A regional civil protection authority needs an unmanned, battery-electric wheel-legged carrier robot. After floods, landslides and heavy snow it must bring pumps, water tanks and rescue modules over ground that trucks cannot cross. The robot levels its load, straddles obstacles and narrows itself for gates and its transport trailer.

The authority buys by open tender and keeps machines for fifteen years, so parts must be replaceable in its own workshops and major units must come from ordinary suppliers. Modules are bolted down with M16 screws; the maker sets the pattern. Wheels must fit the authority's stock of 12-inch rims, with six M14 bolts on a 139.7 mm circle. Its DC chargers serve 333 V packs. Machines stand outdoors and are hosed down.

The maker is a general machine builder that turns, mills, cuts, bends, welds and coats. Its suppliers offer castings, forgings, composites, plastics, gears, extrusions, electronics and complete drives.

| Need | Target or limit |
|---|---|
| Yearly volume | 100 |
| Price aim | €180,000 each |
| Payload | 3,000 kg |
| Empty mass | 1,500 kg |
| Work on one charge | 8 h at 5 kW mean draw |
| Pack voltage | 333 V nominal |
| Slope, laden | 25° |
| Speed, level, deck low | 7 km/h |
| Load surface at its lowest | at most 1,350 mm |
| Rise of load surface, laden | at least 250 mm |
| Clearance under body | at least 700 mm |
| Track, set by the robot | from 1.0 m or less to 1.5 m or more |
| Footprint on trailer | 3.5 by 1.5 m |
| Temperature | −30 to +45 °C |
| Emergency stop | ISO 13849, PL d |

## Design

**What three tonnes put on one wheel**

My weight budget comes to 1,800 kg empty. Laden, each wheel carries 4,800 × 9.81 / 4 = 11.8 kN. Rough ground can leave a diagonal pair, at 23.5 kN each. A 25° slope pulls back with 4,800 × 9.81 × sin 25° = 19.9 kN. On 610 mm tyres that is 1.5 kN m per wheel.

**Spreading, turning and raising each wheel**

| Task | Chosen | Rejected |
|---|---|---|
| Set the track | Level arm on an upright hip, reducer in the hip | Cylinder on a 150 mm crank: 4.1 kN m needs 28 kN at best, 63 kN at the ends of a 128° sweep |
| Raise the deck | Upright slide and 10 mm pitch screw: 37 N m at 23.5 kN | Rocking arm of 435 mm: 10.2 kN m, and the wheelbase shifts |
| Steer | Endless, through a slip ring | Cable loop: 128° to cancel the swing plus 90° each way, with rewinding |
| Drive | Motor in each wheel | Central motor: shafts through hip, steering and a 300 mm slide |

The hips stand 840 mm apart across the body. Arms of 435 mm give tracks of 840 to 1,710 mm. Folded lengthwise, the machine is 2 × (765 + 435 + 305) = 3,010 mm long and 2 × (420 + 248) = 1,336 mm wide.

**A hip that carries the leg, and a reducer that doesn't**

Rated wheel pull is 2,900 / 0.305 = 9.5 kN. With the deck raised it acts 1.31 m below the hip's middle: 12.5 kN m, plus 11.8 × 0.435 = 5.1 kN m from the weight. The two bearings are about 157 mm apart, so each sees about 112 kN. A wheel locked by its brake on a diagonal pair raises the upper one's load to (14.2 × 1.23 + 10.2) / 0.157 = 176 kN, and the lower one's to 190. I use tapered rollers, 177.8 mm bore below and 130 mm above. The reducer's output floats in a spline, so its gears carry only torque; its case also backs the lower bearing's cup. A peeled shim sets the preload from below.

**Torque and force, axis by axis**

Swing, steering and lift share one 1 kW servo, twelve per machine. The price aim decides that: one design, 1,200 a year.

| Axis | Asked | Drive gives | Limiting link |
|---|---|---|---|
| Swing | Hold 9.5 × 0.435 = 4.1 kN m | 3.0 kN m moving; brake holds 6 N m × 1,500 = 9.0 | Reducer: 4.2 kN m cyclic, 8.4 momentary. A locked wheel asks at most 80 × 54 / 0.305 × 0.435 = 6.2 |
| Steering | 11.8 kN × 0.8 × 0.067 m = 0.63 kN m on the spot; 1.26 on a diagonal | 1.1 kN m rated, 2.2 peak | Gearbox: 500 N m against 1,100 × 19/43 = 486; 1,250 cyclic against 972 at peak |
| Lift | 11.8 kN; 23.5 on a diagonal | 15 kN rated, 30 peak | Gearbox: 80 N m against 48 at peak |
| Wheel | 1.5 kN m at 25° | 2.9 kN m rated, 4.0 peak | Motor heat: full power for about 20 minutes. Hub reducer: rated 3.0 kN m, so its maker must confirm 4.0 at peak and 4.3 from the brake |

The wheel's plane lies on the steering axis, so pull doesn't turn the steering. A locked wheel tilts the steering bearing with 14.2 kN × 1.2 m = 17 kN m when raised; the bearing is specified for 24.

**Sliding beside the tyre**

The slide must stand outboard of the tyre, with its screw 180 mm from the wheel's plane. On a diagonal that gives 23.5 × 0.18 = 4.2 kN m. Two rows of roller blocks 178 mm apart see 23.8 kN a row from it. A side force of 10 kN at the ground adds up to 10 × 0.82 / 0.178 = 46 kN, so the rail maker must confirm 70 kN a row. The slider is 40 mm of 7075: steel of that size would weigh 2.8 times as much, and the slider is also the motor's heat sink. I estimate that it bends 4.2 mm toward the screw's free end; the channel leaves 5 mm.

Three equal spur gears join screw and gearbox, so only steel lies between ball screw and brake.

**A body that must not twist**

A diagonal pair in the widest stance twists the body with 23.5 × 0.855 = 20.1 kN m. Side webs, braces and a bolted belly plate form a closed box. The shear flow is 20.1 / (2 × 0.81 × 0.28) = 44 kN/m, or 1.8 kN for each belly bolt at 40 mm pitch. The most loaded ones see more: at 80 mm pitch they may see 5 kN already at 15.7 kN m, so 5 × 20.1 / 15.7 = 6.4 kN here. M10 flange bolts hold about 5.3 kN each by friction, so fifty of them may slip. Ninety-six at half the pitch bring this down to about 6.4 / 2 = 3.2 kN, except beside the corners. There the last sill bolt also serves the 96 mm to the corner, and may see 44 × (0.020 + 0.096) = 5.1 kN. Friction barely holds that, so slip there must be tested. The battery's two 166 V, 150 Ah modules stand on this plate and come out downward with it.

**What each piece is made of**

At 100 machines a year, plate needs no patterns or dies and its thickness can change with an order. That serves the price aim better than castings.

| Pieces | Material | Process and what it asks |
|---|---|---|
| Frame and arm plates | S355 | Laser, some plasma, hip saddles rolled; welded, then bearing seats milled with 1 mm allowance |
| Upright plates | S690QL | Laser, crown by plasma; preheated and welded with limited heat, then bearing and rail seats milled with 1 mm allowance |
| Yoke | S355, 49 mm | Plasma, ground flat, bored in one set-up |
| Barrel, trunnion, spigot, pads | S355 | Turned; the spigot's spline slotted |
| Slider | 7075-T6 | Milled; 11 mm pocket corners |
| Motor housings, shields, stator ring, neck, hip cap | 6061-T6 | Turned; all but the ring jig-drilled |
| Shafts, gears | 42CrMo4 | Turned; seats ground or teeth hobbed and hardened |
| Deck, belly plate, panels, end covers, trays, aprons | 5052-H32 | Laser, bent where needed |
| Head cover, shroud, slider cover, crown lid | ASA, 3 mm | Thermoformed; drafted, open shells, cheap tools for 400 of each a year |
| Motor cap, crown pan | ASA | Injection moulded; small, with a shut-off notch or screw wells |
| Sill trim | 6063-T6 | Extruded |
| Sills, top rails, stop blocks, nut brackets | S355 | Sawn from bar or tube, then drilled and tapped |
| Connector plate | S355 | Laser, bent once |
| Aerial bar | 6061-T6 | Sawn from flat bar, tapped |
| Seal track | 304 | Laser |
| Node board | FR4 | Etched and populated |

Bought: reducers, bearings, rails, screws, motor windings, brakes, slip rings, battery modules, inverters, rims and tyres. The swing reducer, steering gearbox and steering bearing must be confirmed by suppliers at these sizes.

**Leads across three moving joints**

A 330 V cable and a 24 V/CAN cable, each 330 mm long, bow over the hip between couplers. They run through the arm to the slip ring and down to the drives on the upright. The wheel motor's five leads roll in an energy chain of 48 mm radius, eight times the 6 mm lead.

**Building it, and getting back in**

1. Weld, machine and coat frame, arms and uprights.
2. Build the servos, and the wheel motors with their hub reducers.
3. Fit rails, slider, screw and gears to each upright.
4. Fit the swing drive and the lower hip bearing into the arm's barrel. Join arm and upright through the steering gear, then lower the steering drive into mesh.
5. Fill the bays and fit their end covers. Slide each leg over its foot plate, bolt the spigot from below and the yoke from above, and set the shim.
6. Lift in the battery, then fit side panels, leg covers, wheels and deck.

Side panels and end covers open the body's service windows. The couplers stay on the arm when its cover lifts. A reversible hub cap frees a wheel for towing.

**Check against the brief**

| Target | Verdict |
|---|---|
| 100 a year | Not shown: no piece needs a large tool, but shop hours for 400 legs a year have to be worked out |
| €180,000 | Not costed; common servo, plate weldments and thermoformed covers serve it, but prices and hours must be added up |
| 3,000 kg | Missed on a diagonal pair until the hips are strengthened and the upright's welds recalculated; then to be tested; see below |
| 1,500 kg empty | Missed: about 1,800 kg. Can the authority accept this, plus what stronger hips add? |
| 8 h at 5 kW | Met only when new, if the modules' maker confirms that 150 Ah fit the bay, at 275 Wh per litre. Charged to 95 % and with a tenth kept back they give 0.332 × 150 × 0.85 / 5 = 8.5 h. Losing 6 % of capacity uses that margin up, so ageing, heating in frost and the date for new modules must be worked out. Modules of 120 Ah would save about 72 kg, but give 7.6 h, run flat |
| 333 V | Met within 1 V: 2 × 166 = 332 V |
| 25° laden | To be tested: rated torque is 1.9 times the need, but grip and tipping are open |
| 7 km/h | To be tested: 75 rpm gives 8.6 km/h, but safe braking may limit it when laden |
| Lowest load surface | Met: 1,208 mm on the pads; limit 1,350 |
| Rise | Met: 300 mm against 250; 15 kN rated lifts 11.8 |
| Clearance | Met: 827 mm under the lashing eyes, against 700 |
| Track | Met: 840 to 1,710 mm, against 1,000 to 1,500 |
| Footprint | Met: 3,010 by 1,336 mm, within 3,500 by 1,500 |
| Rims | Met: six M14 on 139.7 mm |
| Module fixing | Met: six M16 pads, 725 mm apart along and 450 mm across; flat-bottomed modules fit only once the aerials have moved, see below |
| Hosing down | To be tested: bays drain and their units are IP67 |
| Fifteen years, own workshops | Not shown: major units unbolt, but the life of bearings, screw and welds has to be worked out |
| −30 to +45 °C | To be tested; battery modules are heated |
| PL d | To be calculated for the whole chain, then tested; two-channel stop through a relay rated PL d |

Trade-offs, and what must change:

- At 23 kN up and 10 kN sideways I estimate that an upright of S355 is at yield. Its plates are therefore S690QL, with 690 / 355 = 1.9 times the yield strength; its welds must be recalculated. The upper and lower hip bearings are near their tilt limit.
- A laden locked-wheel stop, raised and wide, may overstress weld toes. The hips are inspected after one. Their plates and welds must be thickened to carry it, and to lessen the bearings' tilt; the sizes have to be worked out, and add mass.
- Brakes are on or off. Laden, raised and on the shortest wheelbase, the computer limits speed to 1 m/s, but nothing rated for safety does. A safety controller must enforce this and, on slopes, a wide track with a long wheelbase: at 840 mm, 25° sideways tips a centre of gravity above 0.42 / tan 25° = 0.90 m, and the load sits above 1.2 m. Its limits, and safe signals for speed, stance, height, load and tilt, have to be worked out.
- The tyre maker must confirm 1,200 kg per wheel, and 2,400 kg on a diagonal pair, plus the share of any steel added at the hips.
- Mast and satellite aerials stand between the pads, aerial leads rise near the front pads, whip and stub aerials stand ahead of the pads, and the motor caps rise 30 mm above them. Modules must clear all of these. A flat-bottomed tank can't: the mast stands 352 mm above the pads. Mast and satellite aerials must move off the load area.
- Rails and screw have covers but no bellows. If mud or water gets past the covers, bellows must be added.

**Open points**

The model that follows has neither the stronger hips nor the safety controller yet, and its aerials still stand on the load area.

- Release waits for: the upright's welds, hip strength and bearing tilt, the safety controller and its limits, the belly bolts' slip at the corners, rail and tyre load, the aerials' new place, the suppliers' word on both reducers, steering gearbox and steering bearing, and the calculations and tests in the table.
- Before the tender: the module maker's word on 150 Ah, the authority's answer on mass, the costing.

design.py (build123d, millimetres) builds the pieces and their assembly, and ends with product, the parts list, where each made piece names the folder of its shop programs. Part 1 of 5:

FILE: design.py
"""Wheel-legged heavy payload carrier: a battery body on four equal legs, each with swing, steering, lift and wheel drive."""
import math
from collections import Counter, defaultdict, namedtuple

from build123d import *


UP, DOWN, EAST, WEST, NORTH, SOUTH = (0, 0, 1), (0, 0, -1), (1, 0, 0), (-1, 0, 0), (0, 1, 0), (0, -1, 0)
ON_BASE = (Align.CENTER, Align.CENTER, Align.MIN)
PITCH = {3: 0.5, 4: 0.7, 5: 0.8, 6: 1, 8: 1.25, 10: 1.5, 12: 1.75, 14: 2, 16: 2}  # ISO 261, coarse
CLEAR = {3: 3.4, 4: 4.5, 5: 5.5, 6: 6.6, 8: 9, 10: 11, 12: 13.5, 14: 15.5, 16: 17.5}  # ISO 273, medium
EDGE = 0.5  # lead-in chamfer on turned edges
BREAK, ROUGH_BREAK = 0.4, 1  # chamfer on cut edges that a hand can meet, and on plasma-cut ones
SLIP, WIDE_SLIP = 0.04, 0.14  # play of a pilot or a bonded seat, and of a large one; taken off the shaft
TIGHT, SNUG, K5 = 0.03, 0.02, 0.01  # interference: large and small seats, a ball bearing's journal
SHRUNK = 0.3  # of the wheel motor's stator; its aluminium housing grips it up to 130 C
ROTOR_TIGHT = 0.06  # of the wheel motor's rotor on its ground seat, which carries the torque
SKIM = 1  # depth of a seat that is milled after welding
CORD, GLAND_WIDER, GLAND_DEPTH = 2, 3, 2.8  # ISO 3601 O-ring, in a step at the mouth of a pilot bore
CENTRE_DEPTH = 2.5  # of the centre hole in a shaft
Holes = namedtuple("Holes", "kind d spots way depth blind pitch", defaults=[None])


def drilled(d, spots, depth, way=UP):
    return Holes("drill", d, spots, way, depth, False)


def tapped(d, spots, depth, way=UP, blind=False, pitch=None):
    return Holes("tap", d, spots, way, depth, blind, pitch or PITCH[d])


def sunk(d, spots, depth, way=UP):
    return Holes("counterbore", d, spots, way, depth, False)


def reamed(d, spots, depth, way=UP, blind=False):
    return Holes("ream", d, spots, way, depth, blind)


def polar(r, angle, z=0, about=(0, 0)):
    return (about[0] + r * math.cos(math.radians(angle)), about[1] + r * math.sin(math.radians(angle)), z)


def circle(d, count, z=0, about=(0, 0)):
    """A bolt circle whose holes straddle the x axis."""
    return [polar(d / 2, (k + 0.5) * 360 / count, z, about) for k in range(count)]


def grid(xs, ys, z=0):
    return [(x, y, z) for x in xs for y in ys]


def both(v):
    return (-v, v)


def level(spots, z):
    return [(s[0], s[1], z) for s in spots]


def mirrored(half):
    """A whole outline from its right half."""
    return [*half, *[(-x, y) for x, y in reversed(half)]]


# ---- Axes
HIP_X, HIP_Y = 765, 420  # swing axis
ARM = 435  # swing axis to steering axis
SWING, SWING_LEAST, SWING_MOST = 36, -3, 131  # from the body's length, between steel stops; the drive keeps 3 degrees off them
STROKE = 300
TYRE_D, TYRE_W, LUGS = 610, 205, 20  # 24 x 8-12
RIM_D, RIM_W, RIM_FLANGE_D = 305, 165, 335  # 12 x 6.5 inch bead seat
AXLE_Z = TYRE_D / 2
PAYLOAD = 3000

# ---- Body; heights are from the floor
DECK_Z, DECK_T, DECK_X, DECK_Y, DECK_BEND_R = 1200, 3, 850, 328, 4
EAVE, EAVE_ANGLE, EAVE_CLIP = 90, 19, 50  # the deck's long edges slope down
BROW, BROW_ANGLE, BROW_Y = 34, 50, 305  # and so do its ends
BELLY_Z, BELLY_T, BELLY_X, BELLY_Y = 890, 5, 632, 402
BAY_X, END_X, BAY_Y, END_Y, WALL_T = 600, 860, 250, 300, 8
WEB_Y, WEB_T, WALL_TOP = 407, 5, 1164
RAIL_SIZE, RAIL_WALL, RAIL_R, RAIL_X = 50, 5, 7.5, 845  # top rails
RAIL_Y, RAIL_Z = BAY_Y - RAIL_SIZE / 2, DECK_Z - DECK_T - RAIL_SIZE
SILL_W, SILL_T, SILL_X = 40, 10, BAY_X - WALL_T
SILL_Y = WEB_Y - SILL_W / 2
BRACE_T, SIDE_BRACE_T, BRACE_Z = 3, 2, 1183  # with the belly plate, three welded braces close the body to a box against twist
FOOT_T, FOOT_Y, EAR_R, FOOT_PILOT = 25, WEB_Y + WEB_T, 135, 186
FOOT_TOP = BELLY_Z + FOOT_T
SHELF_Z, SHELF_T, SHELF_R, SHELF_Y = 1048, 25, 124, 375
PANEL_T, PANEL_PITCH, PANEL_GAP, PANEL_H, PANEL_Z = 2, 400, 8, 226, 1050
END_COVER_H, END_COVER_Z = 240, 1042
TRAY_X, TRAY_L, TRAY_W, TRAY_T = 730, 236, 390, 8  # electronics tray in each bay
PAD_XS, PAD_D, PAD_HEAD, PAD_PROUD = (-725, 0, 725), 25, 40, 8  # M16 payload pads, clear above the deck's screws and leads
PAD = [(PAD_D - 0.2, -RAIL_SIZE, 0), (PAD_HEAD, 0, DECK_T + PAD_PROUD)]
PAD_THREAD = tapped(16, [(0, 0, DECK_T + PAD_PROUD)], 30, DOWN, blind=True)
BAR_X, BAR_W, BAR_T, BAR_Y = 825, 40, 15, 305  # aerial bar
WHIP_YS, STUB_YS, WHIP_H, STUB_H = (-120, -40, 40, 120), (-280, -205, 205), 495, 88
MAST_X, MAST_H, DISH_XS, DISH_H = 175, 360, (-45, 485), 92
LAMP_L, LAMP_H, LAMP_T, LAMP_AT, LAMP_Z = 176, 24, 10, 142, 912
TRIM_X, TRIM_L, TRIM_T, TRIM_RIB = 415, 360, 2, (4, 2)  # ribbed rubbing strips run on from the side lamps; a rib: width, height
INLET_AT, STOP_AT, PLUG_AT = (-165, 1045), (25, 1085), (140, 1045)  # on the end cover: across, height
FRONT_OPENINGS = [(22.3, STOP_AT), (63.3, INLET_AT), (32.3, PLUG_AT)]  # 22.3: IEC 60947-5-1 button
REAR_OPENINGS = [(22.3, STOP_AT), (22.3, PLUG_AT)]
SOCKET_Y, SOCKET_ZS, SOCKET_STEM = 390, (1028, 1070), 15
EYE_X, EYE_Y, EYE_THREAD = 652, 310, 16  # a swivelling lashing eye under each corner, in the steel of the foot plate
HARNESS_X, HARNESS_SPREAD, HARNESS_Z = 719, 17, 1132  # the leg's two cables plug into the bay here
HARNESS_XS, COUPLER_BODY, COUPLER_STEM = [HARNESS_X + x for x in both(HARNESS_SPREAD)], 22, 14
# Both bow over the hip, 330 long between couplers that come about 300 apart at most. Place and heading on the frame and on the arm, for the outer and the inner one:
HIP_BOWS = {1: (((-68, -100, 1145), 97), ((60, 33, 1153), -12)), -1: (((-50, -72, 1150), 103), ((55, -2, 1156), -30))}
COUPLERS = {"Power coupler": 20, "Control coupler": 20, "Encoder coupler": 12}  # their threads
POWER_D, CONTROL_D, SERVO_LEAD_D = 13, 10, 7  # cables
WEB_UNIT_Z = 1070  # an electric unit hangs on each bay web
EARTH_X, EARTH_Z, EARTH_RUN_Z, EARTH_D = 800, 958, 1027, 8  # each also has a screw of its own for one earth lead, on a spot that is masked from the coat
LUG_W, LUG_T, LUG_L, LUG_D, LUG_GRIP = 13, 2.5, 36, 8.5, 20  # DIN 46235, 16 mm2 for M6
MODULE_X, MODULE_L, MODULE_W, MODULE_H = 290, 570, 690, 230  # battery modules

DECK_SCREWS = grid((-790, -480, -160, 160, 480, 790), both(RAIL_Y))
SILL_XS, BELLY_END_X, BELLY_END_YS = range(-520, 521, 40), 616, [34.5 * k for k in range(-10, 11)]  # flange bolts hold the belly plate by friction; their threads in the foot plates are blind, as two lie under the bay webs
COARSE = {8: 10, 10: 12}  # ISO 273; these holes let the aluminium grow
BELLY_SCREWS = grid(SILL_XS, both(SILL_Y)) + grid(both(BELLY_END_X), BELLY_END_YS)
MODULE_SCREWS = grid(both(240), both(310))
PANEL_SCREWS = grid(both(180), both(98))
END_SCREWS = grid(both(275), both(100))
TRAY_SCREWS = grid(both(108), both(184))
LAMP_SCREWS = [at + k for at in both(LAMP_AT) for k in both(78)]
BAR_SCREWS = grid((0,), both(165))
GLAND_SPOTS = grid((770,), (-100, -70, 70))

# ---- Servo of the swing, steering and lift axes; z from its mounting face; steps are (diameter, from, to)
SERVO_D, SERVO_PILOT, STATOR_D, SERVO_L, SERVO_BACK = 104, 60, 80, 75, 82
SERVO_TIES, SERVO_BRAKE_SCREWS = circle(92, 4), circle(66, 3)
SERVO_BEARINGS, SERVO_WAVE = (3, 69), (26.5, 31.5, 78, 79.5)  # the outer rings slide in their seats; a wave spring (bore, diameter, from, to) preloads the pair
SERVO_HOUSING = ([(SERVO_PILOT - SLIP, -6, 0), (SERVO_D, 0, SERVO_L)],
                 [(27, -6, 3), (32, 3, 12), (76, 12, 21), (STATOR_D, 21, SERVO_L - GLAND_DEPTH), (STATOR_D + GLAND_WIDER, SERVO_L - GLAND_DEPTH, SERVO_L)])
SERVO_SHIELD = [(STATOR_D - SLIP, 69, SERVO_L), (SERVO_D, SERVO_L, SERVO_BACK)], [(32, 69, SERVO_WAVE[3]), (27, SERVO_WAVE[3], SERVO_BACK)]
SERVO_SHAFT = [(14 - SLIP, -28, 1), (15 + K5, 1, 12), (19, 12, 16), (24, 16, 21), (20 - SLIP, 21, 62), (18, 62, 69), (15 + K5, 69, 80), (12 - SLIP, 80, 106), (8 - SLIP, 106, 118)]
SERVO_KEY = (5, 18, -16, 4)  # DIN 6885: width, length, middle, floor of the seat from the axis
SERVO_FLAT = (5, 83, 106)  # drives the brake disc: from the axis, from, to
SERVO_GLAND_AT, SERVO_GLAND_L = (SERVO_D / 2 - SKIM, 0, 15.5), 16  # on a spot face; it seals and grips the power lead
BRAKE_RING, FACE_GROOVE = 50, 1.5  # an O-ring lies in a groove of this depth in each face of the brake

# ---- Arm; x from the steering axis outward
BARREL_D, BARREL_Z, BARREL_TOP = 240, 920, 1058
BARREL_GROOVES = 4, 1.5, (972, 999, 1026)  # rings round it: width, depth, lower edges
# The arm turns on two tapered roller bearings. The reducer between them fills the barrel, floats in a spline and carries only torque
REDUCER_SEAT, SWING_SERVO_Z, REDUCER_D, REDUCER_PILOT, REDUCER_GRIP, LEDGE_TOP = 999, 1005, 222, 180, 40, 1015
LOW_BORE, LOW_CUP_D, LOW_W, LOW_CUP_W, LOW_Z = 177.8, 227.01, 30.2, 23, 917  # bearing 36990 / 36920
BARREL_SEAT, BARREL_SEAT_TOP, BARREL_LEAD_Z = LOW_CUP_D - TIGHT, 963, 1024
# A V-ring of type L closes each bearing's open side: one on the barrel's lip runs on a stainless track, one on the trunnion under the yoke
V_RING_H, V_RING_SEAT, V_RING_WALL, LIP_D, STEP_D, TRACK_T = 8, 6, 6.5, 234, 200, 1
COLLAR_D, COLLAR_Z, COLLAR_TOP = 250, FOOT_TOP + TRACK_T + V_RING_H, 966  # backs the V-ring, and takes the arm's floor and sides all the way up the lower bearing's bore
TRACK_D, TRACK_BORE = COLLAR_D + 2, FOOT_PILOT + 2
BARREL = ([(LIP_D, COLLAR_Z - V_RING_SEAT, COLLAR_Z), (COLLAR_D, COLLAR_Z, COLLAR_TOP), (BARREL_D, COLLAR_TOP, BARREL_TOP)],
          [(BARREL_SEAT, COLLAR_Z - V_RING_SEAT, BARREL_SEAT_TOP), (REDUCER_D + 1, BARREL_SEAT_TOP, REDUCER_SEAT), (REDUCER_PILOT, REDUCER_SEAT, LEDGE_TOP), (216, LEDGE_TOP, BARREL_TOP)])
SPLINES, SPLINE_BORE, SPLINE_D, SPLINE_W, SPLINE_Z, SPLINE_TOP = 10, 112, 125, 18, 886, 908  # ISO 14, 10 x 112 x 125
# The shim over the spigot's flange is peeled from 2 thick until yoke and foot plate are sprung 0.1 apart: 8 kN of preload, the thrust that full load induces
SPIGOT_D, SPIGOT_Z, SPIGOT_CAP_D, SHIM_T = 236, 879, 130, 1
SPIGOT_SEAT_D, SHIM_Z = SPIGOT_D + 2, BELLY_Z + SKIM - SHIM_T
SPIGOT = ([(SPIGOT_D, SPIGOT_Z, SHIM_Z), (FOOT_PILOT - WIDE_SLIP, SHIM_Z, LOW_Z), (LOW_BORE - SLIP, LOW_Z, 945)],
          [(SPIGOT_CAP_D, SPIGOT_Z, SPLINE_Z), (SPLINE_BORE, SPLINE_Z, SPLINE_TOP), (160, SPLINE_TOP, 945)])
CASE_SCREWS, SPIGOT_SCREWS = circle(204, 16), circle(214, 12)
YOKE_Z, YOKE_T, YOKE_R, YOKE_TAIL, YOKE_RIM, YOKE_TURN, YOKE_HALF = SHELF_Z + SHELF_T - SKIM, 49, 115, 147, 162, 250, 49
YOKE_SCREW_ANGLES, YOKE_PIN_ANGLES = (-42, -18, 18, 42), (-30, 30)
# A rolled saddle ties the shelf to the foot plate along the yoke's screws. It is welded through, and dressed flush toward the barrel
SADDLE_R, SADDLE_T, SADDLE_H = COLLAR_D / 2 + 3, 10, SHELF_Z - FOOT_TOP
# One horn of the arm's floor meets the saddle's end, the other a block before its other end
HORN_R, HORN_ANGLE, STOP_RADII, STOP_T = 140, 360 + SWING_LEAST - YOKE_TURN - YOKE_HALF, (SADDLE_R, 152), 25
STOP_HALF = (YOKE_TURN - YOKE_HALF - SWING_MOST - HORN_ANGLE) / 2
STOP_TURN = YOKE_TURN - YOKE_HALF - STOP_HALF
RELIEF_D, RELIEFS = 40, [polar(153, a, about=(-ARM, 0)) for a in both(46)]  # a relief behind each horn keeps the floor's pull off the end of its weld
JOURNAL_D, CUP_D, CUP_W, JOURNAL_Z, JOURNAL_TOP, SEAL_D, SEAL_W = 130, 180, 25, 1073, 1105, 170, 7  # bearing 32926
RACE_D, RACE_ANGLE, CONE_FACES, ROLLER_PLAY = 162, 13, (152, 144), 0.1  # its cup's raceway at the small end; the cone's back and front face
YOKE_BORE, YOKE_TOP, STEP_Z = CUP_D - TIGHT, YOKE_Z + YOKE_T, YOKE_Z - V_RING_H
YOKE_SEAT_R, YOKE_SEAT_W, YOKE_SEAT_ANGLES = 140, 50, (197, 298)  # one pass of a face mill, clear of the walls round the shelf
DOWEL_D, DOWEL_SUNK = 16, 18
TRUNNION = ([(215.8, 1054, BARREL_TOP), (228, BARREL_TOP, STEP_Z), (STEP_D, STEP_Z, STEP_Z + V_RING_SEAT), (144, STEP_Z + V_RING_SEAT, JOURNAL_Z), (JOURNAL_D + TIGHT, JOURNAL_Z, JOURNAL_TOP)],
            [(112, 1054, JOURNAL_TOP)])
HIP_CAP_BRIM = YOKE_TOP + 6
HIP_CAP = [(150, JOURNAL_TOP, YOKE_TOP + 2), (196, YOKE_TOP + 2, HIP_CAP_BRIM), (98, HIP_CAP_BRIM, 1134)], [(88, JOURNAL_TOP, 1131), (12, 1131, 1134)]
HIP_CAP_SCREWS = circle(121, 4)
FLOOR_T, FLOOR_HALF, FLOOR_BORE = 20, 131, 190
FLOOR_POCKET_X, FLOOR_POCKET, FLOOR_WEB = -218, (140, 170, 25), 9  # lightens the floor from below: length, width, corner
FLOOR_NOSE = [(0, FLOOR_HALF), (65, 136), (105, 136), (156, 97)]  # closes the head cover from below
FLOOR_TOP, ROOF_Z, ROOF_T, ROOF_END, ROOF_BAY_R = BARREL_Z + FLOOR_T, 1038, 12, 30, 84
ROOF_TOP, ROOF_GAP = ROOF_Z + ROOF_T, 56  # the gearbox's flange bridges the gap between its bore and the bay
SIDE_T, SIDE_IN, SIDE_SPLAY, SIDE_END = 8, 119, 4, 100  # the arm's box narrows toward the barrel
SIDE_GAP = 0.5  # root gap of the weld where the sides step over the collar
HATCH_X, HATCH_L, HATCH_W = -262, 42, 128  # cable hatch in the roof
MODULE, GEAR_TEETH, PINION_TEETH, BACKLASH = 5, 43, 19, 0.22
PINION_X = -MODULE * (GEAR_TEETH + PINION_TEETH) / 2
RING_BORE, RING_D, RING_W, RING_SUNK, RING_TOP = 120, 260, 40, 11, BARREL_Z + SKIM  # steering bearing
RING_Z, RING_SEAT_D = RING_TOP - RING_W, RING_D + 2
GEAR_Z, GEAR_TOP, GEAR_WEB, CABLE_BORE = 947, 987, 960, 100
GEAR = [(RING_BORE - WIDE_SLIP, RING_TOP - 4, RING_TOP), (174, RING_TOP, GEAR_Z), (MODULE * (GEAR_TEETH + 2), GEAR_Z, GEAR_TOP)], [(CABLE_BORE, RING_TOP - 4, GEAR_WEB), (170, GEAR_WEB, GEAR_TOP)]
PINION_BORE, PINION_TOP, PINION_KEYWAY = 40, 990, (12, 23.3)  # two keys, DIN 6885
PINION = [(MODULE * (PINION_TEETH + 2), GEAR_Z, PINION_TOP)], [(PINION_BORE, GEAR_Z, PINION_TOP)]
GEAR_SCREWS, RING_SCREWS = circle(148, 12), circle(236, 12)
# A slip ring hangs in the steering's bore, so that no cable twists and the wheel steers all round
SLIP_RING_Z, SLIP_HEAD_R, SLIP_RING_SCREWS, SLIP_ARM = 880, 35, circle(112, 3), (100, 104)  # its torque arm: reach, angle
SLIP_INLETS, SLIP_OUTLETS = [(polar(SLIP_HEAD_R - 2, a, ROOF_TOP - 8), polar(1, a, 0.4)) for a in both(138)], grid(both(16), (-20,), SLIP_RING_Z)
GEARBOX_D, GEARBOX_FLANGE, GEARBOX_FLATS, STEER_SERVO_Z, GEARBOX_SCREWS = 150, 196, 156, 1095, circle(174, 4)  # a square flange with turned corners
GEARBOX_SEAT_D = GEARBOX_FLANGE + 2
HEAD_POSTS = grid((-250, -60), both(100))
CLAMP_Y, CLAMP_Z, CLAMP_FOOT, CLAMP_T = 95, 8.5, 14, 2  # a clip holds each cable on top of the roof, away from the gears
PLATE_X, PLATE_T, PLATE_HALF, PLATE_TOP, PLATE_FOOT = -290, 3, 46, 1169, 18  # the connector plate stays on the arm when the cover is lifted
PLATE_BEND_Z, PLATE_SCREWS = ROOF_TOP + 2 * PLATE_T, grid((PLATE_X - 13,), both(36))
WING_HALF, WING_TOP, WING_CLIP = 117, 1074, 8  # its wings close the head cover's back over the roof

# ---- Covers; a facet is a point and its outward normal
SKIN, SKIN_R, DRAFT = 3, 10, 3
LEAN, TAPER = math.tan(math.radians(DRAFT)), math.tan(math.radians(1.5))  # draft of formed and of moulded walls
HEAD_Z, HEAD_TOP, HEAD_HALF, HEAD_BACK, HEAD_NOSE = 895, 1078, 144, -314, 166
HEAD = [((0, 0, HEAD_TOP), UP), ((35, 0, HEAD_TOP), (0.75, 0, 1)), ((HEAD_NOSE, 0, HEAD_Z), (1, 0, LEAN)),
        *[facet for s in both(1) for facet in (((0, s * HEAD_HALF, HEAD_Z), (0, s, LEAN)), ((HEAD_NOSE, s * 100, HEAD_Z), (0.6, s * 0.8, LEAN)), ((-245, s * HEAD_HALF, HEAD_Z), (-0.25, s, 1.1 * LEAN)))],
        ((163, 0, 958), (1, 0, 0.55)), *[((35, s * 122, HEAD_TOP), (0.55, s, 0.8)) for s in both(1)]]  # a chamfer runs round the slope
HEAD_TRIM = ((-215, 0, HEAD_Z), (-0.4, 0, -1))  # the skirt rises toward the barrel
HEAD_HOLE_R, HEAD_SLOT = 60, (HEAD_BACK - 16, 96)  # opening under the cap: round the motor, and a slot that runs out at the back
CAP_BACK, CAP_FRONT, CAP_HALF, CAP_TOP, CAP_R, CAP_LEAD_Z, CAP_LEAD_YS = -295, -92, 70, 1238, 7, 1150, (26, -26, 0)
CAP_NOTCH = [(PLATE_HALF + 1, HEAD_TOP), (PLATE_HALF - 4, PLATE_TOP - 3)]  # round the couplers
CAP = [((0, 0, CAP_TOP), UP), ((CAP_FRONT, 0, CAP_LEAD_Z), (1, 0, TAPER)), ((CAP_BACK, 0, CAP_LEAD_Z), (-1, 0, LEAN)), ((CAP_BACK, 0, 1172), (-1, 0, 0.6)), ((CAP_FRONT, 0, 1222), (1, 0, 1)),
       *[facet for s in both(1) for facet in (((0, s * CAP_HALF, CAP_LEAD_Z), (0, s, TAPER)), ((CAP_FRONT, s * 48, CAP_LEAD_Z), (1, s, 1.5 * TAPER)), ((0, s * 56, CAP_TOP), (0, s, 0.5)))]]
SHROUD_BACK, SHROUD_HALF, SHROUD_STEP, SHROUD_FRONT, SHROUD_R = 40, 228, 200, 248, 7
SHROUD_TIP, SHROUD_HEM, SHROUD_WAIST, SHROUD_TOP, SHROUD_GAP = 350, 515, 652, 824, 183
SHROUD_SIDES = [((s * SHROUD_HALF, SHROUD_BACK, 0), (s, LEAN, 0)) for s in both(1)]
SHROUD = [[*SHROUD_SIDES, ((0, SHROUD_STEP, 0), NORTH)],
          [*SHROUD_SIDES, ((0, SHROUD_FRONT, 0), NORTH), ((0, SHROUD_FRONT, 803), (0, 1, 0.55)), ((0, SHROUD_FRONT, SHROUD_WAIST), (0, 0.3, -1))],
          [*[((s * 187, SHROUD_FRONT, 0), (s, 0.1, 0)) for s in both(1)], ((0, 243, SHROUD_HEM), (0, 1, -0.02)), ((0, 243, SHROUD_HEM - 14), (0, 0.1, -1)), ((0, 0, 700), UP)]]
SHROUD_TRIM = ((0, SHROUD_BACK, 562), (0, -1, -0.7))  # the wings clear the tyre
SLEEVE_BACK, SLEEVE_FRONT, SLEEVE_Z, SLEEVE_TOP = 175, 230, 250, 850  # the slider's cover stays inside the shroud at full stroke; the wheel motor's flange shows 60 below it
SLEEVE = [((0, SLEEVE_FRONT, 0), NORTH), *[((s * 178, SLEEVE_FRONT, 560), (s, LEAN, taper)) for s in both(1) for taper in (0, -0.19)]]
LID_Z, LID_TOP, LID_NECK_R = 828, 889, RING_D / 2 + 3
LID = [((0, 0, LID_TOP), UP), ((0, 239, LID_Z), (0, 1, 0.1)), ((0, 218, LID_TOP), (0, 1, 0.6)),
       *[facet for s in both(1) for facet in (((s * 230, 0, LID_Z), (s, 0, 0.1)), ((s * 230, 200, LID_Z), (s, 1, 0.7)), ((s * 178, 0, LID_TOP), (s * 0.38, 0, 1)))]]
LID_POSTS = grid(both(163), (38, 124))
COVER_HOLE = 8  # lets the plastic grow and shrink round an M6 screw
PAN_H, PAN_SCREWS = 32, [polar(86, a) for a in (180, 270, 0)]
PAN_CORNER = SKIN / 2  # radius of its inside corners; those outside are one wall larger

# ---- Upright and slider; x along the wheel's path, y outboard from the steering axis
CROWN_Z, CROWN_T, CROWN_R, CROWN_HALF, CROWN_FRONT, CROWN_BLEND, TONGUE_W = 823, 40, 112, 219, 25, 10, 84
CROWN_TOP = CROWN_Z + CROWN_T
NECK_Z, NECK_SEAT_D = CROWN_TOP - SKIM, 2 * CROWN_R + 2
NECK = [(RING_BORE - WIDE_SLIP, NECK_Z - 4, NECK_Z), (216, NECK_Z, RING_Z - 2), (174, RING_Z - 2, RING_Z), (RING_BORE - WIDE_SLIP, RING_Z, RING_Z + 4)], [(CABLE_BORE, NECK_Z - 4, RING_Z + 4)]
BACK_Y, BACK_T, ARCH_R = 147, 12, 122
BACK_POCKET_AT, BACK_POCKET, BACK_POCKET_DEPTH = (-18, 536), (184, 176, 25), 7  # lightens the back plate between the rails: width, height, corner
CHEEK_T, CHEEK_W, CHEEK_SCREWS = 12, 110, grid((55,), (600, 790))
RIB_X, RIB_T, RIB_W, RIB_Z = 184, 20, 45, 335  # carry the wheel's moment where the tyre leaves no room for the cheeks, and run up to the crown
GUIDE_X, GUIDE_Z, GUIDE_L, GUIDE_H, GUIDE_W = 138, 282, 600, 45, 28  # size 30 roller rail, M8 at 40, in a milled seat; 6 of overrun at each end
GUIDE_SCREW_ZS, BLOCK_ZS, BLOCK_W, BLOCK_SCREWS = range(GUIDE_Z + 40, GUIDE_Z + GUIDE_L, 40), (643, 821), 60, grid(both(20), both(20))
BLOCK_Y, REBATE, REBATE_Z = BACK_Y - SKIM + GUIDE_H, 4, 575  # the blocks bear sideways on the shoulders of two rebates in the slider
SLIDER_Y, SLIDER_T, SLIDER_HALF, SLIDER_TOP = BLOCK_Y - REBATE, 40, GUIDE_X + BLOCK_W / 2, 852
SLIDER_FACE, MILL_R, BLOCK_SUNK, MOTOR_SUNK = SLIDER_Y + SLIDER_T, 11, 11, 11
FORK_W, FORK_Z, NOTCH_HALF, NOTCH_RELIEF = 22, 490, 102, 18  # the fork lets the aluminium grow between the steel rails
SLEEVE_SCREWS = grid(both(55), (290, 460))
SCREW_X, SCREW_Y, SCREW_Z, SCREW_D, SCREW_LEAD = 58, 180, 421, 32, 10  # ball screw 32 x 10, with 6 of overrun
SCREW_GAP, NUT_GAP = 5, 2  # to the floors of their channels; under load the slider bends toward the screw's free end
NUT_D, NUT_L, NUT_FLANGE, NUT_SCREWS = 50, 77, 12, circle(65, 4)  # DIN 69051
BRACKET_Z, BRACKET_H, BRACKET_XS, BRACKET_YS = 752, 40, both(43), (-31, 46)
BRACKET_SCREWS = grid(both(32), (37,))  # in wide holes: the nut finds its line before they are tightened
BUFFER_X, BUFFER_OUT, BUFFER_D, BUFFER_H, STOP_BLOCK = 94, 15, 25, 10, (20, 26, 25)  # the lower buffer stands on a welded block; the upper one is a ring on the nut
BUFFER_Z = BRACKET_Z - STROKE - BUFFER_H
STOP_BLOCK_HOLES = [tapped(8, [(0, BUFFER_OUT, 0)], STOP_BLOCK[2])]
THRUST_D, THRUST_W, THRUST_SUNK, THRUST_PILOT, THRUST_SCREWS = 76, 24, 15, 44, circle(60, 4)
THRUST_TOP, THRUST_POCKET = CROWN_Z + THRUST_SUNK, THRUST_D + 1
THRUST_Z = THRUST_TOP - THRUST_W
LIFT_X, LIFT_Y, LIFT_BOX_L, LIFT_PILOT, LIFT_SCREWS = 141, 81, 62, 50, [polar(42, a) for a in range(0, 360, 90)]
# Three equal, greased spur gears tie the ball screw to the gearbox and its brake.
LIFT_MODULE, LIFT_TEETH, LIFT_BACKLASH, LIFT_BORE, LIFT_KEYWAY = 2, 33, 0.12, 20, (6, 12.8)  # DIN 6885
LIFT_HUB_Z, LIFT_GEAR_Z, LIFT_GEAR_TOP, SHAFT_END = 843, CROWN_TOP + 1, 879, 870
LIFT_CLAMP_Z, SHAFT_NUT_H, SCREW_TOP, END_DISC_T = SHAFT_END + 1, 9.6, 882, 4  # a lock nut clamps gear and thrust bearing on the screw, a hardened disc the gear on the gearbox
LIFT_RIM = (LIFT_MODULE * (LIFT_TEETH + 2), LIFT_GEAR_Z, LIFT_GEAR_TOP)
LIFT_GEAR = [(36, LIFT_HUB_Z, LIFT_GEAR_Z), LIFT_RIM], [(LIFT_BORE, LIFT_HUB_Z, LIFT_CLAMP_Z), (46, LIFT_CLAMP_Z, LIFT_GEAR_TOP)]  # with room for the nut's socket
BUSH_D, BUSH_W, IDLER_PIN_L = 22, 12, 40  # needle bush HK 1612
IDLER = [LIFT_RIM], [(BUSH_D - SNUG, LIFT_GEAR_Z, LIFT_GEAR_Z + BUSH_W), (28, LIFT_GEAR_Z + BUSH_W, LIFT_GEAR_TOP)]
IDLER_PIN_TOP = LIFT_GEAR_Z + BUSH_W + 0.5
TRAIN_LINE = math.degrees(math.atan2(LIFT_Y - SCREW_Y, LIFT_X - SCREW_X))
TRAIN_KINK = math.degrees(math.acos(math.hypot(LIFT_X - SCREW_X, LIFT_Y - SCREW_Y) / (2 * LIFT_MODULE * LIFT_TEETH)))
IDLER_X, IDLER_Y, _ = polar(LIFT_MODULE * LIFT_TEETH, TRAIN_LINE - TRAIN_KINK, about=(SCREW_X, SCREW_Y))
APRON_T, APRON_R, APRON_Z, APRON_FLOOR, APRON_HALF = 2, 3, 630, 105, 206  # closes the upright over the tyre
APRON_SCREWS, APRON_POSTS = grid(both(190), (CROWN_Z + CROWN_T / 2,)), grid((0,), (650,))
BACK_UNITS, BUNG_AT = [("Node box", (-40, 745)), ("Wheel inverter", (-152, 722)), ("Lift drive", (52, 715))], (-52, 645)
# The wheel motor's five leads roll in an energy chain, at eight times their diameter.
CHAIN_X, CHAIN_Y, CHAIN_R, CHAIN_H, CHAIN_W, CHAIN_WALL = -46, 167, 48, 20, 36, 2.5
CHAIN_TOP, CHAIN_FIXED_Z, CHAIN_MOVING_Z = 824, 671, 490
CHAIN_FIXED_SCREWS, CHAIN_MOVING_SCREWS = grid((CHAIN_X + CHAIN_R - 19,), (CHAIN_FIXED_Z - 1, CHAIN_FIXED_Z + 10)), grid((CHAIN_X - CHAIN_R + 19,), (CHAIN_MOVING_Z + 6, CHAIN_MOVING_Z + 17))
CHAIN_LEADS = [(6, -0.2, 36), (6, 12.2, 108), (6, 6, -36), (5, -6.5, -108), (5, -12.2, 180)]  # diameter, place across the chain, angle in the bungs
BUNG_D, BUNG_L, BUNG_R = 25, 12, 7  # grips and seals them at both ends
BOARD_L, BOARD_W, BOARD_T, BOARD_POST = 90, 70, 1.6, 8
BOARD_SCREWS, BOARD_PLUGS = grid(both(40), both(30)), [(-18, 27), (-18, -27), (18, -27)]
BOX_FLOOR, BOX_LID_T, BOX_SCREWS = 7, 3, grid(both(50), both(34))  # the board's sealed box

# ---- Wheel motor; z inboard from its seat in the slider
MOTOR_Y, MOTOR_STEP_Z = SLIDER_Y + 14, 360
MOTOR_D, MOTOR_PILOT, MOTOR_RECESS, WHEEL_STATOR_D, SHIELD_PILOT, HUB_PILOT = 236, 170, 7, 196, 190, 120
MOTOR_SEATS = [(MOTOR_D + 2, MOTOR_Y), (MOTOR_PILOT + GLAND_WIDER, MOTOR_Y + GLAND_DEPTH), (MOTOR_PILOT, MOTOR_Y + MOTOR_RECESS)]  # in the slider: diameter, y of the floor
MOTOR_FROM, MOTOR_TO, HUB_FROM, HUB_FACE = 54, 173, 183, 274
LEAD_ANGLE, LEAD_Z, LEAD_R, LEAD_BEND = 135, 28, 81, 18  # where its cables come in; the phases turn to the winding at three diameters
LEAD_WINDOW = 85, 19, 26, 6.5  # which they pass side by side, with its edges rounded off: from the axis, length, width, corner
MOTOR_SCREWS, WHEEL_BRAKE_SCREWS, WHEEL_BOLTS = circle(216, 16), circle(134, 3), circle(139.7, 6)  # wheel: 6 x 139.7
MOTOR_TIES, TIE_SUNK = grid(both(108), (0,)), 7  # keep the motor shut while it is off the slider
MOTOR_BEARINGS, MOTOR_WAVE, SHAFT_SEAL = (47, 162), (44, 51.5, 45, 47), (47, 182, 189)  # as in the servo; seal DIN 3760 25 x 47 x 7
STATOR_PIN_D, STATOR_PIN_L, STATOR_PIN_Z = 8, 24, 114  # stands in the stator's keyway, and holds its torque when the housing is hot
STATOR_RING = [(WHEEL_STATOR_D - WIDE_SLIP, 60.3, 75)], [(SHIELD_PILOT, 60.3, 75)]  # bonded in behind the stack, and backed by the brake housing's pilot
BRAKE_BORE = 160  # centres the resolver's flange
BRAKE_HOUSING = ([(MOTOR_PILOT - WIDE_SLIP, -6, 0), (MOTOR_D, 0, MOTOR_FROM), (WHEEL_STATOR_D - WIDE_SLIP, MOTOR_FROM, 60), (72, 60, 62)],
                 [(BRAKE_BORE, -6, 42), (45, 42, MOTOR_WAVE[2]), (52, MOTOR_WAVE[2], 62)])
MOTOR_HOUSING = [(MOTOR_D, MOTOR_FROM, MOTOR_TO)], [(WHEEL_STATOR_D + GLAND_WIDER, MOTOR_FROM, MOTOR_FROM + GLAND_DEPTH), (WHEEL_STATOR_D, MOTOR_FROM + GLAND_DEPTH, 153),
                                                    (SHIELD_PILOT, 153, MOTOR_TO - GLAND_DEPTH), (SHIELD_PILOT + GLAND_WIDER, MOTOR_TO - GLAND_DEPTH, MOTOR_TO)]
MOTOR_SHIELD = [(72, 162, 167), (SHIELD_PILOT - WIDE_SLIP, 167, MOTOR_TO), (MOTOR_D, MOTOR_TO, HUB_FROM), (HUB_PILOT - SLIP, HUB_FROM, SHAFT_SEAL[2])], [(52, 162, 177), (43, 177, SHAFT_SEAL[1]), SHAFT_SEAL]
MOTOR_SHAFT = [(12 - SLIP, -1, 12), (22 - SLIP, 12, 43), (25 + K5, 43, 62), (31, 62, 68), (44, 68, 75), (38 + ROTOR_TIGHT, 75, 154), (31, 154, 162), (25 + K5, 162, 191), (24 - SLIP, 191, 222)]
MOTOR_KEYS = [(6, 22, 28, 7.5), (8, 22, 207, 8)]  # DIN 6885: brake disc, sun gear

# ---- Drilled, reamed and tapped holes of each piece
HIPS = [(HIP_X, y) for y in both(HIP_Y)]
FOOT_DRAINS, FOOT_TIES, EYES = grid((660, 840), both(275)), grid((616,), both(86)) + grid((844,), both(104)), grid((EYE_X,), both(EYE_Y))
YOKE_JACKS = [polar(YOKE_TAIL, 0), *[polar(YOKE_R, a) for a in both(66)]]  # for a puller
FOOT_HOLES = [tapped(10, [(x + hx, y + hy, SKIM) for hx, hy in HIPS for x, y, _ in SPIGOT_SCREWS], FOOT_T - SKIM),
              tapped(6, [(TRAY_X + x, y, FOOT_T) for x, y, _ in TRAY_SCREWS], 12, DOWN, blind=True),
              tapped(4, grid((END_X + WALL_T,), LAMP_SCREWS, FOOT_T / 2), 8, WEST, blind=True), drilled(CLEAR[6], FOOT_DRAINS, FOOT_T),
              tapped(10, grid((BELLY_END_X,), BELLY_END_YS), 16, blind=True), tapped(EYE_THREAD, EYES, FOOT_T), drilled(CLEAR[6], FOOT_TIES, FOOT_T)]
END_PLATE_HOLES = [tapped(6, [(x, END_COVER_Z + y, 0) for x, y, _ in END_SCREWS], WALL_T)]
SIDE_WEB_HOLES = [tapped(6, [(k * PANEL_PITCH + x, PANEL_Z + y, 0) for k in (-1, 0, 1) for x, y, _ in PANEL_SCREWS], WEB_T), tapped(4, grid(LAMP_SCREWS, (LAMP_Z,)), WEB_T)]
SHELF_HOLES = {hand: [tapped(16, [polar(YOKE_TAIL, hand * (YOKE_TURN + a)) for a in YOKE_SCREW_ANGLES], SHELF_T),
                      reamed(DOWEL_D, [polar(YOKE_TAIL, hand * (YOKE_TURN + a)) for a in YOKE_PIN_ANGLES], SHELF_T)] for hand in both(1)}
YOKE_HOLES = [drilled(CLEAR[16], [polar(YOKE_TAIL, a) for a in YOKE_SCREW_ANGLES], YOKE_T), reamed(DOWEL_D, [polar(YOKE_TAIL, a) for a in YOKE_PIN_ANGLES], YOKE_T),
              drilled(6.8, YOKE_JACKS, YOKE_T), tapped(8, level(YOKE_JACKS, YOKE_T), 16, DOWN)]
SILL_HOLES = [tapped(10, grid(SILL_XS, (0,)), SILL_T)]
RAIL_HOLES = [drilled(PAD_D, grid(PAD_XS, (0,), RAIL_SIZE), RAIL_SIZE, DOWN), tapped(6, [(x, 0, RAIL_SIZE) for x, y, _ in DECK_SCREWS if y > 0], RAIL_WALL, DOWN)]
BAR_HOLES = [tapped(10, grid((0,), WHIP_YS + STUB_YS), BAR_T), tapped(6, BAR_SCREWS, BAR_T)]
SERVO_HOUSING_HOLES = [drilled(CLEAR[6], SERVO_TIES, SERVO_L)]
SERVO_GLAND_HOLES = [sunk(18, [(SERVO_D / 2, *SERVO_GLAND_AT[1:])], SKIM, WEST), tapped(12, [SERVO_GLAND_AT], 10.5, WEST, blind=True, pitch=1.5)]  # EN 60423
SERVO_SHIELD_HOLES = [drilled(CLEAR[6], level(SERVO_TIES, SERVO_BACK), SERVO_BACK - SERVO_L, DOWN), tapped(4, level(SERVO_BRAKE_SCREWS, SERVO_BACK), 9.2, DOWN, blind=True)]
BARREL_HOLES = [tapped(10, level(CASE_SCREWS, REDUCER_SEAT), LEDGE_TOP - REDUCER_SEAT), drilled(16, [(BARREL_D / 2, 0, BARREL_LEAD_Z)], 14, WEST)]
SPIGOT_HOLES = [drilled(CLEAR[10], level(SPIGOT_SCREWS, SPIGOT_Z), SHIM_Z + SHIM_T - SPIGOT_Z)]
TRUNNION_HOLES = [tapped(4, level(HIP_CAP_SCREWS, JOURNAL_TOP), 10, DOWN, blind=True)]
HIP_CAP_HOLES = [drilled(CLEAR[4], level(HIP_CAP_SCREWS, JOURNAL_TOP), HIP_CAP_BRIM - JOURNAL_TOP)]
FLOOR_DRAINS = grid(both(135), both(55))
ROOF_HOLES = [tapped(10, [(PINION_X + x, y, ROOF_T - SKIM) for x, y, _ in GEARBOX_SCREWS], ROOF_T - SKIM, DOWN), tapped(6, HEAD_POSTS, ROOF_T),
              tapped(5, [*PLATE_SCREWS, *grid((PINION_X,), both(CLAMP_Y + CLAMP_FOOT)), polar(*SLIP_ARM)], ROOF_T)]
PLATE_HOLES = [drilled(CLEAR[5], [(y, ROOF_TOP, x - PLATE_X) for x, y, _ in PLATE_SCREWS], PLATE_T, NORTH)]
GEAR_HOLES = [drilled(CLEAR[12], level(GEAR_SCREWS, RING_TOP), GEAR_WEB - RING_TOP), tapped(4, level(SLIP_RING_SCREWS, GEAR_WEB), 14, DOWN, blind=True)]
NECK_HOLES = [drilled(CLEAR[12], level(GEAR_SCREWS, NECK_Z), RING_Z - NECK_Z)]
CROWN_BORES = [(RING_BORE, 0, 0), (THRUST_PILOT, SCREW_X, SCREW_Y), (LIFT_PILOT, LIFT_X, LIFT_Y)]
CROWN_SEAT_HOLES = [tapped(12, level(GEAR_SCREWS, CROWN_T - SKIM), CROWN_T - SKIM, DOWN), drilled(CLEAR[6], [(LIFT_X + x, LIFT_Y + y, CROWN_T) for x, y, _ in LIFT_SCREWS], CROWN_T, DOWN),
                    tapped(6, [(SCREW_X + x, SCREW_Y + y, CROWN_T) for x, y, _ in THRUST_SCREWS], CROWN_T - THRUST_SUNK, DOWN)]
CROWN_HOLES = [tapped(6, PAN_SCREWS, 12, blind=True), drilled(5, LID_POSTS, CROWN_T), tapped(6, level(LID_POSTS, CROWN_T), 12, DOWN),
               tapped(6, [(x, CROWN_FRONT, CROWN_T / 2) for x, _, _ in APRON_SCREWS], 12, NORTH, blind=True)]
IDLER_HOLES = [reamed(DOWEL_D, [(IDLER_X, IDLER_Y, CROWN_T)], CROWN_T, DOWN)]
BRACKET_HOLES = [tapped(8, level(NUT_SCREWS, BRACKET_H), 16, DOWN, blind=True), drilled(10, BRACKET_SCREWS, BRACKET_H)]
BLOCK_SPOTS, MOTOR_SPOTS = [(gx + x, gz + y, 0) for gx, gz, _ in grid(both(GUIDE_X), BLOCK_ZS) for x, y, _ in BLOCK_SCREWS], [(x, AXLE_Z + y, 0) for x, y, _ in MOTOR_SCREWS]
SLIDER_SINKS = [sunk(15, BLOCK_SPOTS, BLOCK_SUNK), sunk(17, MOTOR_SPOTS, MOTOR_SUNK)]
SLIDER_HOLES = [drilled(CLEAR[8], BLOCK_SPOTS, SLIDER_T), drilled(CLEAR[10], MOTOR_SPOTS, SLIDER_T), tapped(6, SLEEVE_SCREWS, 9, blind=True),
                tapped(8, [(SCREW_X + x, BRACKET_Z, SLIDER_FACE - SCREW_Y - y) for x, y, _ in BRACKET_SCREWS], 24, SOUTH, blind=True), tapped(5, level(CHAIN_MOVING_SCREWS, SLIDER_T), 18, DOWN, blind=True)]
BRAKE_HOUSING_HOLES = [drilled(CLEAR[10], MOTOR_SCREWS, MOTOR_FROM), drilled(CLEAR[6], MOTOR_TIES, MOTOR_FROM), tapped(6, level(WHEEL_BRAKE_SCREWS, 60), 18, DOWN),
                       drilled(BUNG_D, [polar(MOTOR_D / 2, LEAD_ANGLE, LEAD_Z)], 40, polar(-1, LEAD_ANGLE)),
                       drilled(6.8, [(0, MOTOR_D / 2, LEAD_Z)], 40, SOUTH), tapped(8, [(0, MOTOR_D / 2, LEAD_Z)], 14, SOUTH)]
TIE_SINKS = [sunk(11, MOTOR_TIES, TIE_SUNK)]
MOTOR_HOUSING_HOLES = [tapped(10, level(MOTOR_SCREWS, MOTOR_FROM), 24, blind=True), tapped(10, level(MOTOR_SCREWS, MOTOR_TO), 24, DOWN, blind=True),
                       tapped(6, level(MOTOR_TIES, MOTOR_FROM), 16, blind=True), reamed(STATOR_PIN_D, [(0, MOTOR_D / 2, STATOR_PIN_Z)], 21, SOUTH)]
MOTOR_SHIELD_HOLES = [drilled(CLEAR[10], level(MOTOR_SCREWS, MOTOR_TO), HUB_FROM - MOTOR_TO)]
# The cheeks lean with the shroud's draft. Each is given by its outer face: x inboard from the back plate, y up.
CHEEK_OUT = SHROUD_HALF - SKIN / math.cos(math.radians(DRAFT)) - LEAN * (BACK_Y - BACK_T - SHROUD_BACK)
CHEEK_FACES = [Pos(s * CHEEK_OUT, BACK_Y - BACK_T) * Rot(0, 0, s * DRAFT) * Plane((0, 0, 0), SOUTH, WEST).location for s in both(1)]
CHEEK_HOLES = [tapped(6, CHEEK_SCREWS, CHEEK_T)]
SHROUD_HOLES = [drilled(COVER_HOLE, [tuple((face * Pos(x, z, -s * SKIN)).position) for x, z, _ in CHEEK_SCREWS], SKIN + 1, polar(-s, s * DRAFT)) for s, face in zip(both(1), CHEEK_FACES)]
HEAD_HOLES = [drilled(d, level(spots, HEAD_TOP), SKIN, DOWN) for d, spots in ((COVER_HOLE, HEAD_POSTS), (16.5, [(0, 0)]))]
LID_HOLES = [drilled(d, level(spots, LID_TOP), SKIN, DOWN) for d, spots in ((COVER_HOLE, LID_POSTS[:3]), (CLEAR[6], LID_POSTS[3:]))]  # the close hole is its fixed point
SLEEVE_HOLES = [drilled(7, [(x, SLEEVE_FRONT, z) for x, z, _ in SLEEVE_SCREWS], SKIN, SOUTH)]

# ---- Electric units on a foot with two M5 holes: length, width, height, and sockets as (x, y, z, way)
UNIT_FOOT, UNIT_EAR, SOCKET_H = 4, 14, 8

UNITS = {
    "Arm drive": (96, 76, 40, [(x, y, 40, UP) for y in both(12) for x in (-39, -13, 13, 39)]),
    "Lift drive": (110, 64, 40, [(55, 17, 22, EAST), (-30, -14, 40, UP), (0, -14, 40, UP), (-30, 14, 40, UP), (55, -17, 22, EAST)]),
    "Wheel inverter": (150, 100, 60, [(62, -50, 51, SOUTH), (-66, -50, 45, SOUTH), (-44, -50, 45, SOUTH), (10, -30, 60, UP)]),
    "Junction box": (150, 90, 60, [(x, y, 60, UP) for y in both(22) for x in (-60, -30, 0, 30, 60)]),
    "Converter": (190, 100, 50, [(x, 0, 50, UP) for x in (-50, 50, 0)]),
    "Contactor": (50, 46, 62, [(x, y, 62, UP) for x, y in ((-14, 9), (14, 9), (0, -13))]),
    "Main fuse": (80, 30, 36, [(x, 0, 36, UP) for x in both(28)]),
    "Converter fuse": (60, 22, 28, [(x, 0, 28, UP) for x in both(20)]),
    "Battery manager": (80, 56, 26, [(x, 0, 26, UP) for x in (-27, -9, 9, 27)]),
    "Starter battery": (150, 40, 95, [(-40, 0, 95, UP)]),
    "Computer": (190, 106, 70, [(x, 0, 70, UP) for x in (-60, -20, 20, 60)]),
    "Radio unit": (170, 100, 45, [(x, y, 45, UP) for y in both(25) for x in (-70, -42, -14, 14, 42, 70)]),
    "Safety relay": (108, 84, 44, [(x, y, 44, UP) for y in both(20) for x in (-39, -13, 13, 39)]),
    "Charge switch": (108, 84, 70, [(x, y, 70, UP) for y in both(20) for x in (-36, 0, 36)]),
    "Starter charger": (108, 60, 34, [(x, 0, 34, UP) for x in both(30)]),
    "Node box": (108, 84, 39, []),
    "Brake chopper": (124, 280, 22, [(40, 120, 0, DOWN)]),
}
FRONT_TRAY = [("Junction box", 0, 0), ("Computer", 0, 120), ("Radio unit", 0, -100), ("Starter battery", 0, -173)]
REAR_TRAY = [("Junction box", 0, 0), ("Converter", 0, 118), ("Contactor", -55, -72), ("Contactor", 55, -72), ("Main fuse", -55, -115), ("Converter fuse", 55, -162), ("Battery manager", -44, -162)]
WEB_UNITS = {1: ("Safety relay", "Charge switch"), -1: ("Node box", "Starter charger")}
TRAY_LEAD_AT = (75, 56)


def unit_screws(name):
    return grid(both((UNITS[name][0] + UNIT_EAR) / 2), (0,))


def tray_holes(units):
    return [tapped(5, [(at_x + x, at_y, 0) for name, at_x, at_y in units for x, _, _ in unit_screws(name)], TRAY_T)]


FRONT_TRAY_HOLES, REAR_TRAY_HOLES = tray_holes(FRONT_TRAY), tray_holes([*REAR_TRAY, ("Brake chopper", 0, 0)])
BAY_WEB_HOLES = [tapped(5, [(TRAY_X + x, WEB_UNIT_Z, 0) for x, _, _ in unit_screws("Node box")], WALL_T), tapped(6, [(EARTH_X, EARTH_Z, 0)], WALL_T)]
FLOOR_HOLES = [tapped(10, RING_SCREWS, FLOOR_T), drilled(CLEAR[6], FLOOR_DRAINS, FLOOR_T), tapped(5, [(HATCH_X, x, FLOOR_T) for x, _, _ in unit_screws("Arm drive")], FLOOR_WEB, DOWN)]
BACK_HOLES = [tapped(8, grid(both(GUIDE_X), GUIDE_SCREW_ZS), BACK_T), drilled(BUNG_D, [(*BUNG_AT, 0)], BACK_T), tapped(6, APRON_POSTS, BACK_T),
              tapped(5, [(at[0], at[1] + x, 0) for name, at in BACK_UNITS for x, _, _ in unit_screws(name)], BACK_T),
              drilled(CLEAR[5], CHAIN_FIXED_SCREWS, BACK_T)]


# ======== Features that many pieces share
def profile(outside, inside=(), edge=EDGE):
    """Half the section of a turned piece as (radius, z) corners, up the outside and down the bore, with its outer edges chamfered."""
    corners = [(d / 2, z) for d, *ends in outside for z in ends]
    corners += [(d / 2, z) for d, *ends in inside for z in ends][::-1] or [(0, outside[-1][2]), (0, outside[0][1])]
    points = []
    for before, here, after in zip([corners[-1], *corners], corners, [*corners[1:], corners[0]]):
        come, go = Vector(here) - Vector(before), Vector(after) - Vector(here)
        size = min(edge, 0.6 * come.length, 0.6 * go.length)
        if edge and here[0] and come.cross(go).Z > 0:
            points += [tuple(Vector(here) + step.normalized() * size)[:2] for step in (-come, go)]
        else:
            points.append(here)
    return points


def half_section(outside, inside=(), edge=EDGE):
    with BuildSketch(Plane.XZ) as sketch:
        Polygon(*profile(outside, inside, edge), align=None)
    return sketch.sketch


def pilot(holes):
    """Diameter and depth of the drill that goes before a tap or reamer."""
    if holes.kind == "tap":
        return round(holes.d - holes.pitch, 1), holes.depth + 3 * holes.pitch
    return holes.d - 0.2, holes.depth + 2


def drill(patterns):
    """Cuts hole patterns into the part that is being built."""
    for holes in patterns:
        with Locations(*[Plane(spot, z_dir=holes.way).location for spot in holes.spots]):
            Cylinder(holes.d / 2, holes.depth, align=ON_BASE, mode=Mode.SUBTRACT)
            if holes.blind:
                d, depth = pilot(holes)
                Cylinder(d / 2, depth, align=ON_BASE, mode=Mode.SUBTRACT)


def cut_rims(face):
    """The outline of a plate's face and its windows, without the round holes."""
    return [wire for wire in face.wires() if len(wire.edges()) > 1 or wire.is_same(face.outer_wire())]


def break_edges(plate, size=BREAK):
    """Chamfers those rims on both faces of the plate that is being built."""
    chamfer([edge for face in plate.faces().filter_by(Plane.XY) for wire in cut_rims(face) for edge in wire.edges()], size)


def break_folded_edges(sheet, thickness, shortest=0):
    """The same on a bent sheet, whose outline is a ring of narrow faces."""
    ring = [face for face in sheet.faces().filter_by(GeomType.PLANE) if face.area < thickness * face.outer_wire().length / 2]
    shared = Counter(edge for face in ring for edge in face.edges())
    chamfer([edge for edge, faces in shared.items() if faces == 1 and edge.length > shortest], BREAK)


def key_seat(width, length, middle, floor):
    """The outline of a parallel key on the +x side of a shaft."""
    with BuildSketch(Plane.YZ.offset(floor)) as sketch:
        with Locations((0, middle)):
            SlotOverall(length, width, rotation=90)
    return sketch.sketch


def centre_hole(z):
    """Cuts a 60 degree centre hole into the upper end of a shaft."""
    with Locations((0, 0, z - CENTRE_DEPTH)):
        Cone(0, CENTRE_DEPTH * math.tan(math.radians(30)), CENTRE_DEPTH, align=ON_BASE, mode=Mode.SUBTRACT)


def keyway(width, reach, start, end):
    """Cuts a keyway into the +x side of a bore."""
    with Locations((reach / 2, 0, start)):
        Box(reach, width, end - start, align=ON_BASE, mode=Mode.SUBTRACT)


def tooth_gaps(teeth, z, module=MODULE, backlash=BACKLASH):
    """The gaps of a 20 degree involute gear with a tooth on +x."""
    pitch_r, pressure = module * teeth / 2, math.radians(20)
    base_r, root_r, out_r = pitch_r * math.cos(pressure), pitch_r - 1.25 * module, pitch_r + 1.2 * module
    start_r = base_r if base_r - root_r > module / 2 else root_r

    def half_gap(r):
        roll = math.acos(min(base_r / r, 1))
        return math.degrees((math.pi * module / 2 + backlash) / (2 * pitch_r) + math.tan(roll) - roll - math.tan(pressure) + pressure)

    radii = [start_r + (out_r - start_r) * (k / 6) ** 1.5 for k in range(7)]
    with BuildSketch() as gap:
        with BuildLine():
            flanks = [[polar(r, s * half_gap(r)) for r in radii] for s in both(1)]
            for flank in flanks:
                Spline(*flank)
            Line(flanks[0][-1], flanks[1][-1])
            Polyline(flanks[0][0], *[polar(root_r, s * half_gap(start_r)) for s in both(1) if root_r < start_r], flanks[1][0])
        make_face()
        fillet(gap.vertices().sort_by(Axis.X)[:2], (0.3 + 4 / teeth) * module)  # as the hob leaves the root
    with BuildSketch(Plane.XY.offset(z)) as gaps:
        with PolarLocations(0, teeth, 180 / teeth):
            add(gap.sketch)
    return gaps.sketch


def faceted(facets, inset=0, radius=SKIN_R):
    """The body that a cover's facets close, with rounded edges; it runs on where the cover is open."""
    with BuildPart() as body:
        with Locations((0, 0, 750)):
            Box(900, 900, 1300)
        for point, normal in facets:
            split(bisect_by=Plane(point, z_dir=normal).offset(-inset), keep=Keep.BOTTOM)
        fillet([e for e in body.edges() if max(abs(e.center().X), abs(e.center().Y), abs(e.center().Z - 750) - 200) < 449], radius - inset)
    return body.part


def trim(*cuts):
    """Takes off what lies beyond each plane."""
    for point, normal in cuts:
        split(bisect_by=Plane(point, z_dir=normal), keep=Keep.BOTTOM)


def flange(edge, thickness, radius, angle, length, half, clip=0):
    """A bend and its leg. The edge plane lies on the sheet's inner face, with x outward and z the way the leg turns."""
    with BuildPart() as leg:
        with BuildSketch(Plane.YZ):
            Rectangle(2 * half, thickness, align=(Align.CENTER, Align.MAX))
        revolve(axis=Axis((0, 0, radius), SOUTH), revolution_arc=angle)
        with BuildSketch(Plane(Pos(0, 0, radius) * Rot(0, -angle, 0) * Pos(0, 0, -radius))):
            Polygon((0, -half), (length, clip - half), (length, half - clip), (0, half), align=None)
        extrude(amount=-thickness)
    return edge.location * leg.part


# ======== Frame and body panels
def foot_outline():
    with BuildSketch() as outline:
        with Locations((BAY_X, 0)):
            Rectangle(END_X + WALL_T - BAY_X, 2 * FOOT_Y, align=(Align.MIN, Align.CENTER))
        with Locations(*HIPS):
            Circle(EAR_R)
        for low, high, radius in ((BAY_X + 1, HIP_X, 20), (HIP_X, END_X + WALL_T + 1, 100)):  # the ears blend in
            fillet([v for v in outline.vertices() if low < v.X < high and abs(v.Y) < FOOT_Y + 1], radius)
        with Locations(*HIPS):
            Circle(FOOT_PILOT / 2, mode=Mode.SUBTRACT)
        with Locations((TRAY_X, 0)):
            RectangleRounded(TRAY_L - 40, TRAY_W - 10, 30, mode=Mode.SUBTRACT)
    return outline.sketch


def make_foot_plate():
    with BuildPart() as plate:
        extrude(foot_outline(), FOOT_T)
        break_edges(plate)
        with Locations(*HIPS):
            Cylinder(SPIGOT_SEAT_D / 2, SKIM, align=ON_BASE, mode=Mode.SUBTRACT)
        drill(FOOT_HOLES)
    return plate.part


def make_bulkhead():
    top = DECK_Z - DECK_T
    with BuildPart() as plate:
        with BuildSketch():
            Polygon(*mirrored([(WEB_Y, BELLY_Z), (WEB_Y, WALL_TOP), (DECK_Y - 10, top)]), align=None)
            with Locations(*grid(both(RAIL_Y), (top,))):
                Rectangle(RAIL_SIZE + 0.4, 2 * RAIL_SIZE, mode=Mode.SUBTRACT)
            with Locations((0, 1140)):  # cable way
                RectangleRounded(340, 64, 20, mode=Mode.SUBTRACT)
            with Locations(*grid((-140, 0, 140), (1010,))):
                SlotOverall(130, 100, rotation=90, mode=Mode.SUBTRACT)
            with Locations(*grid(both(SOCKET_Y), SOCKET_ZS)):
                Circle(8.25, mode=Mode.SUBTRACT)
        extrude(amount=WALL_T)
    return plate.part


def make_end_plate():
    with BuildPart() as plate:
        with BuildSketch():
            Polygon(*mirrored([(END_Y, FOOT_TOP), (END_Y, WALL_TOP)]), align=None)
            with Locations((0, END_COVER_Z)):  # service window
                RectangleRounded(424, 130, 30, mode=Mode.SUBTRACT)
        extrude(amount=WALL_T)
        drill(END_PLATE_HOLES)
    return plate.part


def make_bay_web():
    with BuildPart() as plate:
        with BuildSketch():
            with Locations((BAY_X, FOOT_TOP)):
                Rectangle(END_X - BAY_X, RAIL_Z - FOOT_TOP, align=(Align.MIN, Align.MIN))
            with Locations(*grid(HARNESS_XS, (HARNESS_Z,))):
                Circle(10.25, mode=Mode.SUBTRACT)
        extrude(amount=WALL_T)
        drill(BAY_WEB_HOLES)
    return plate.part
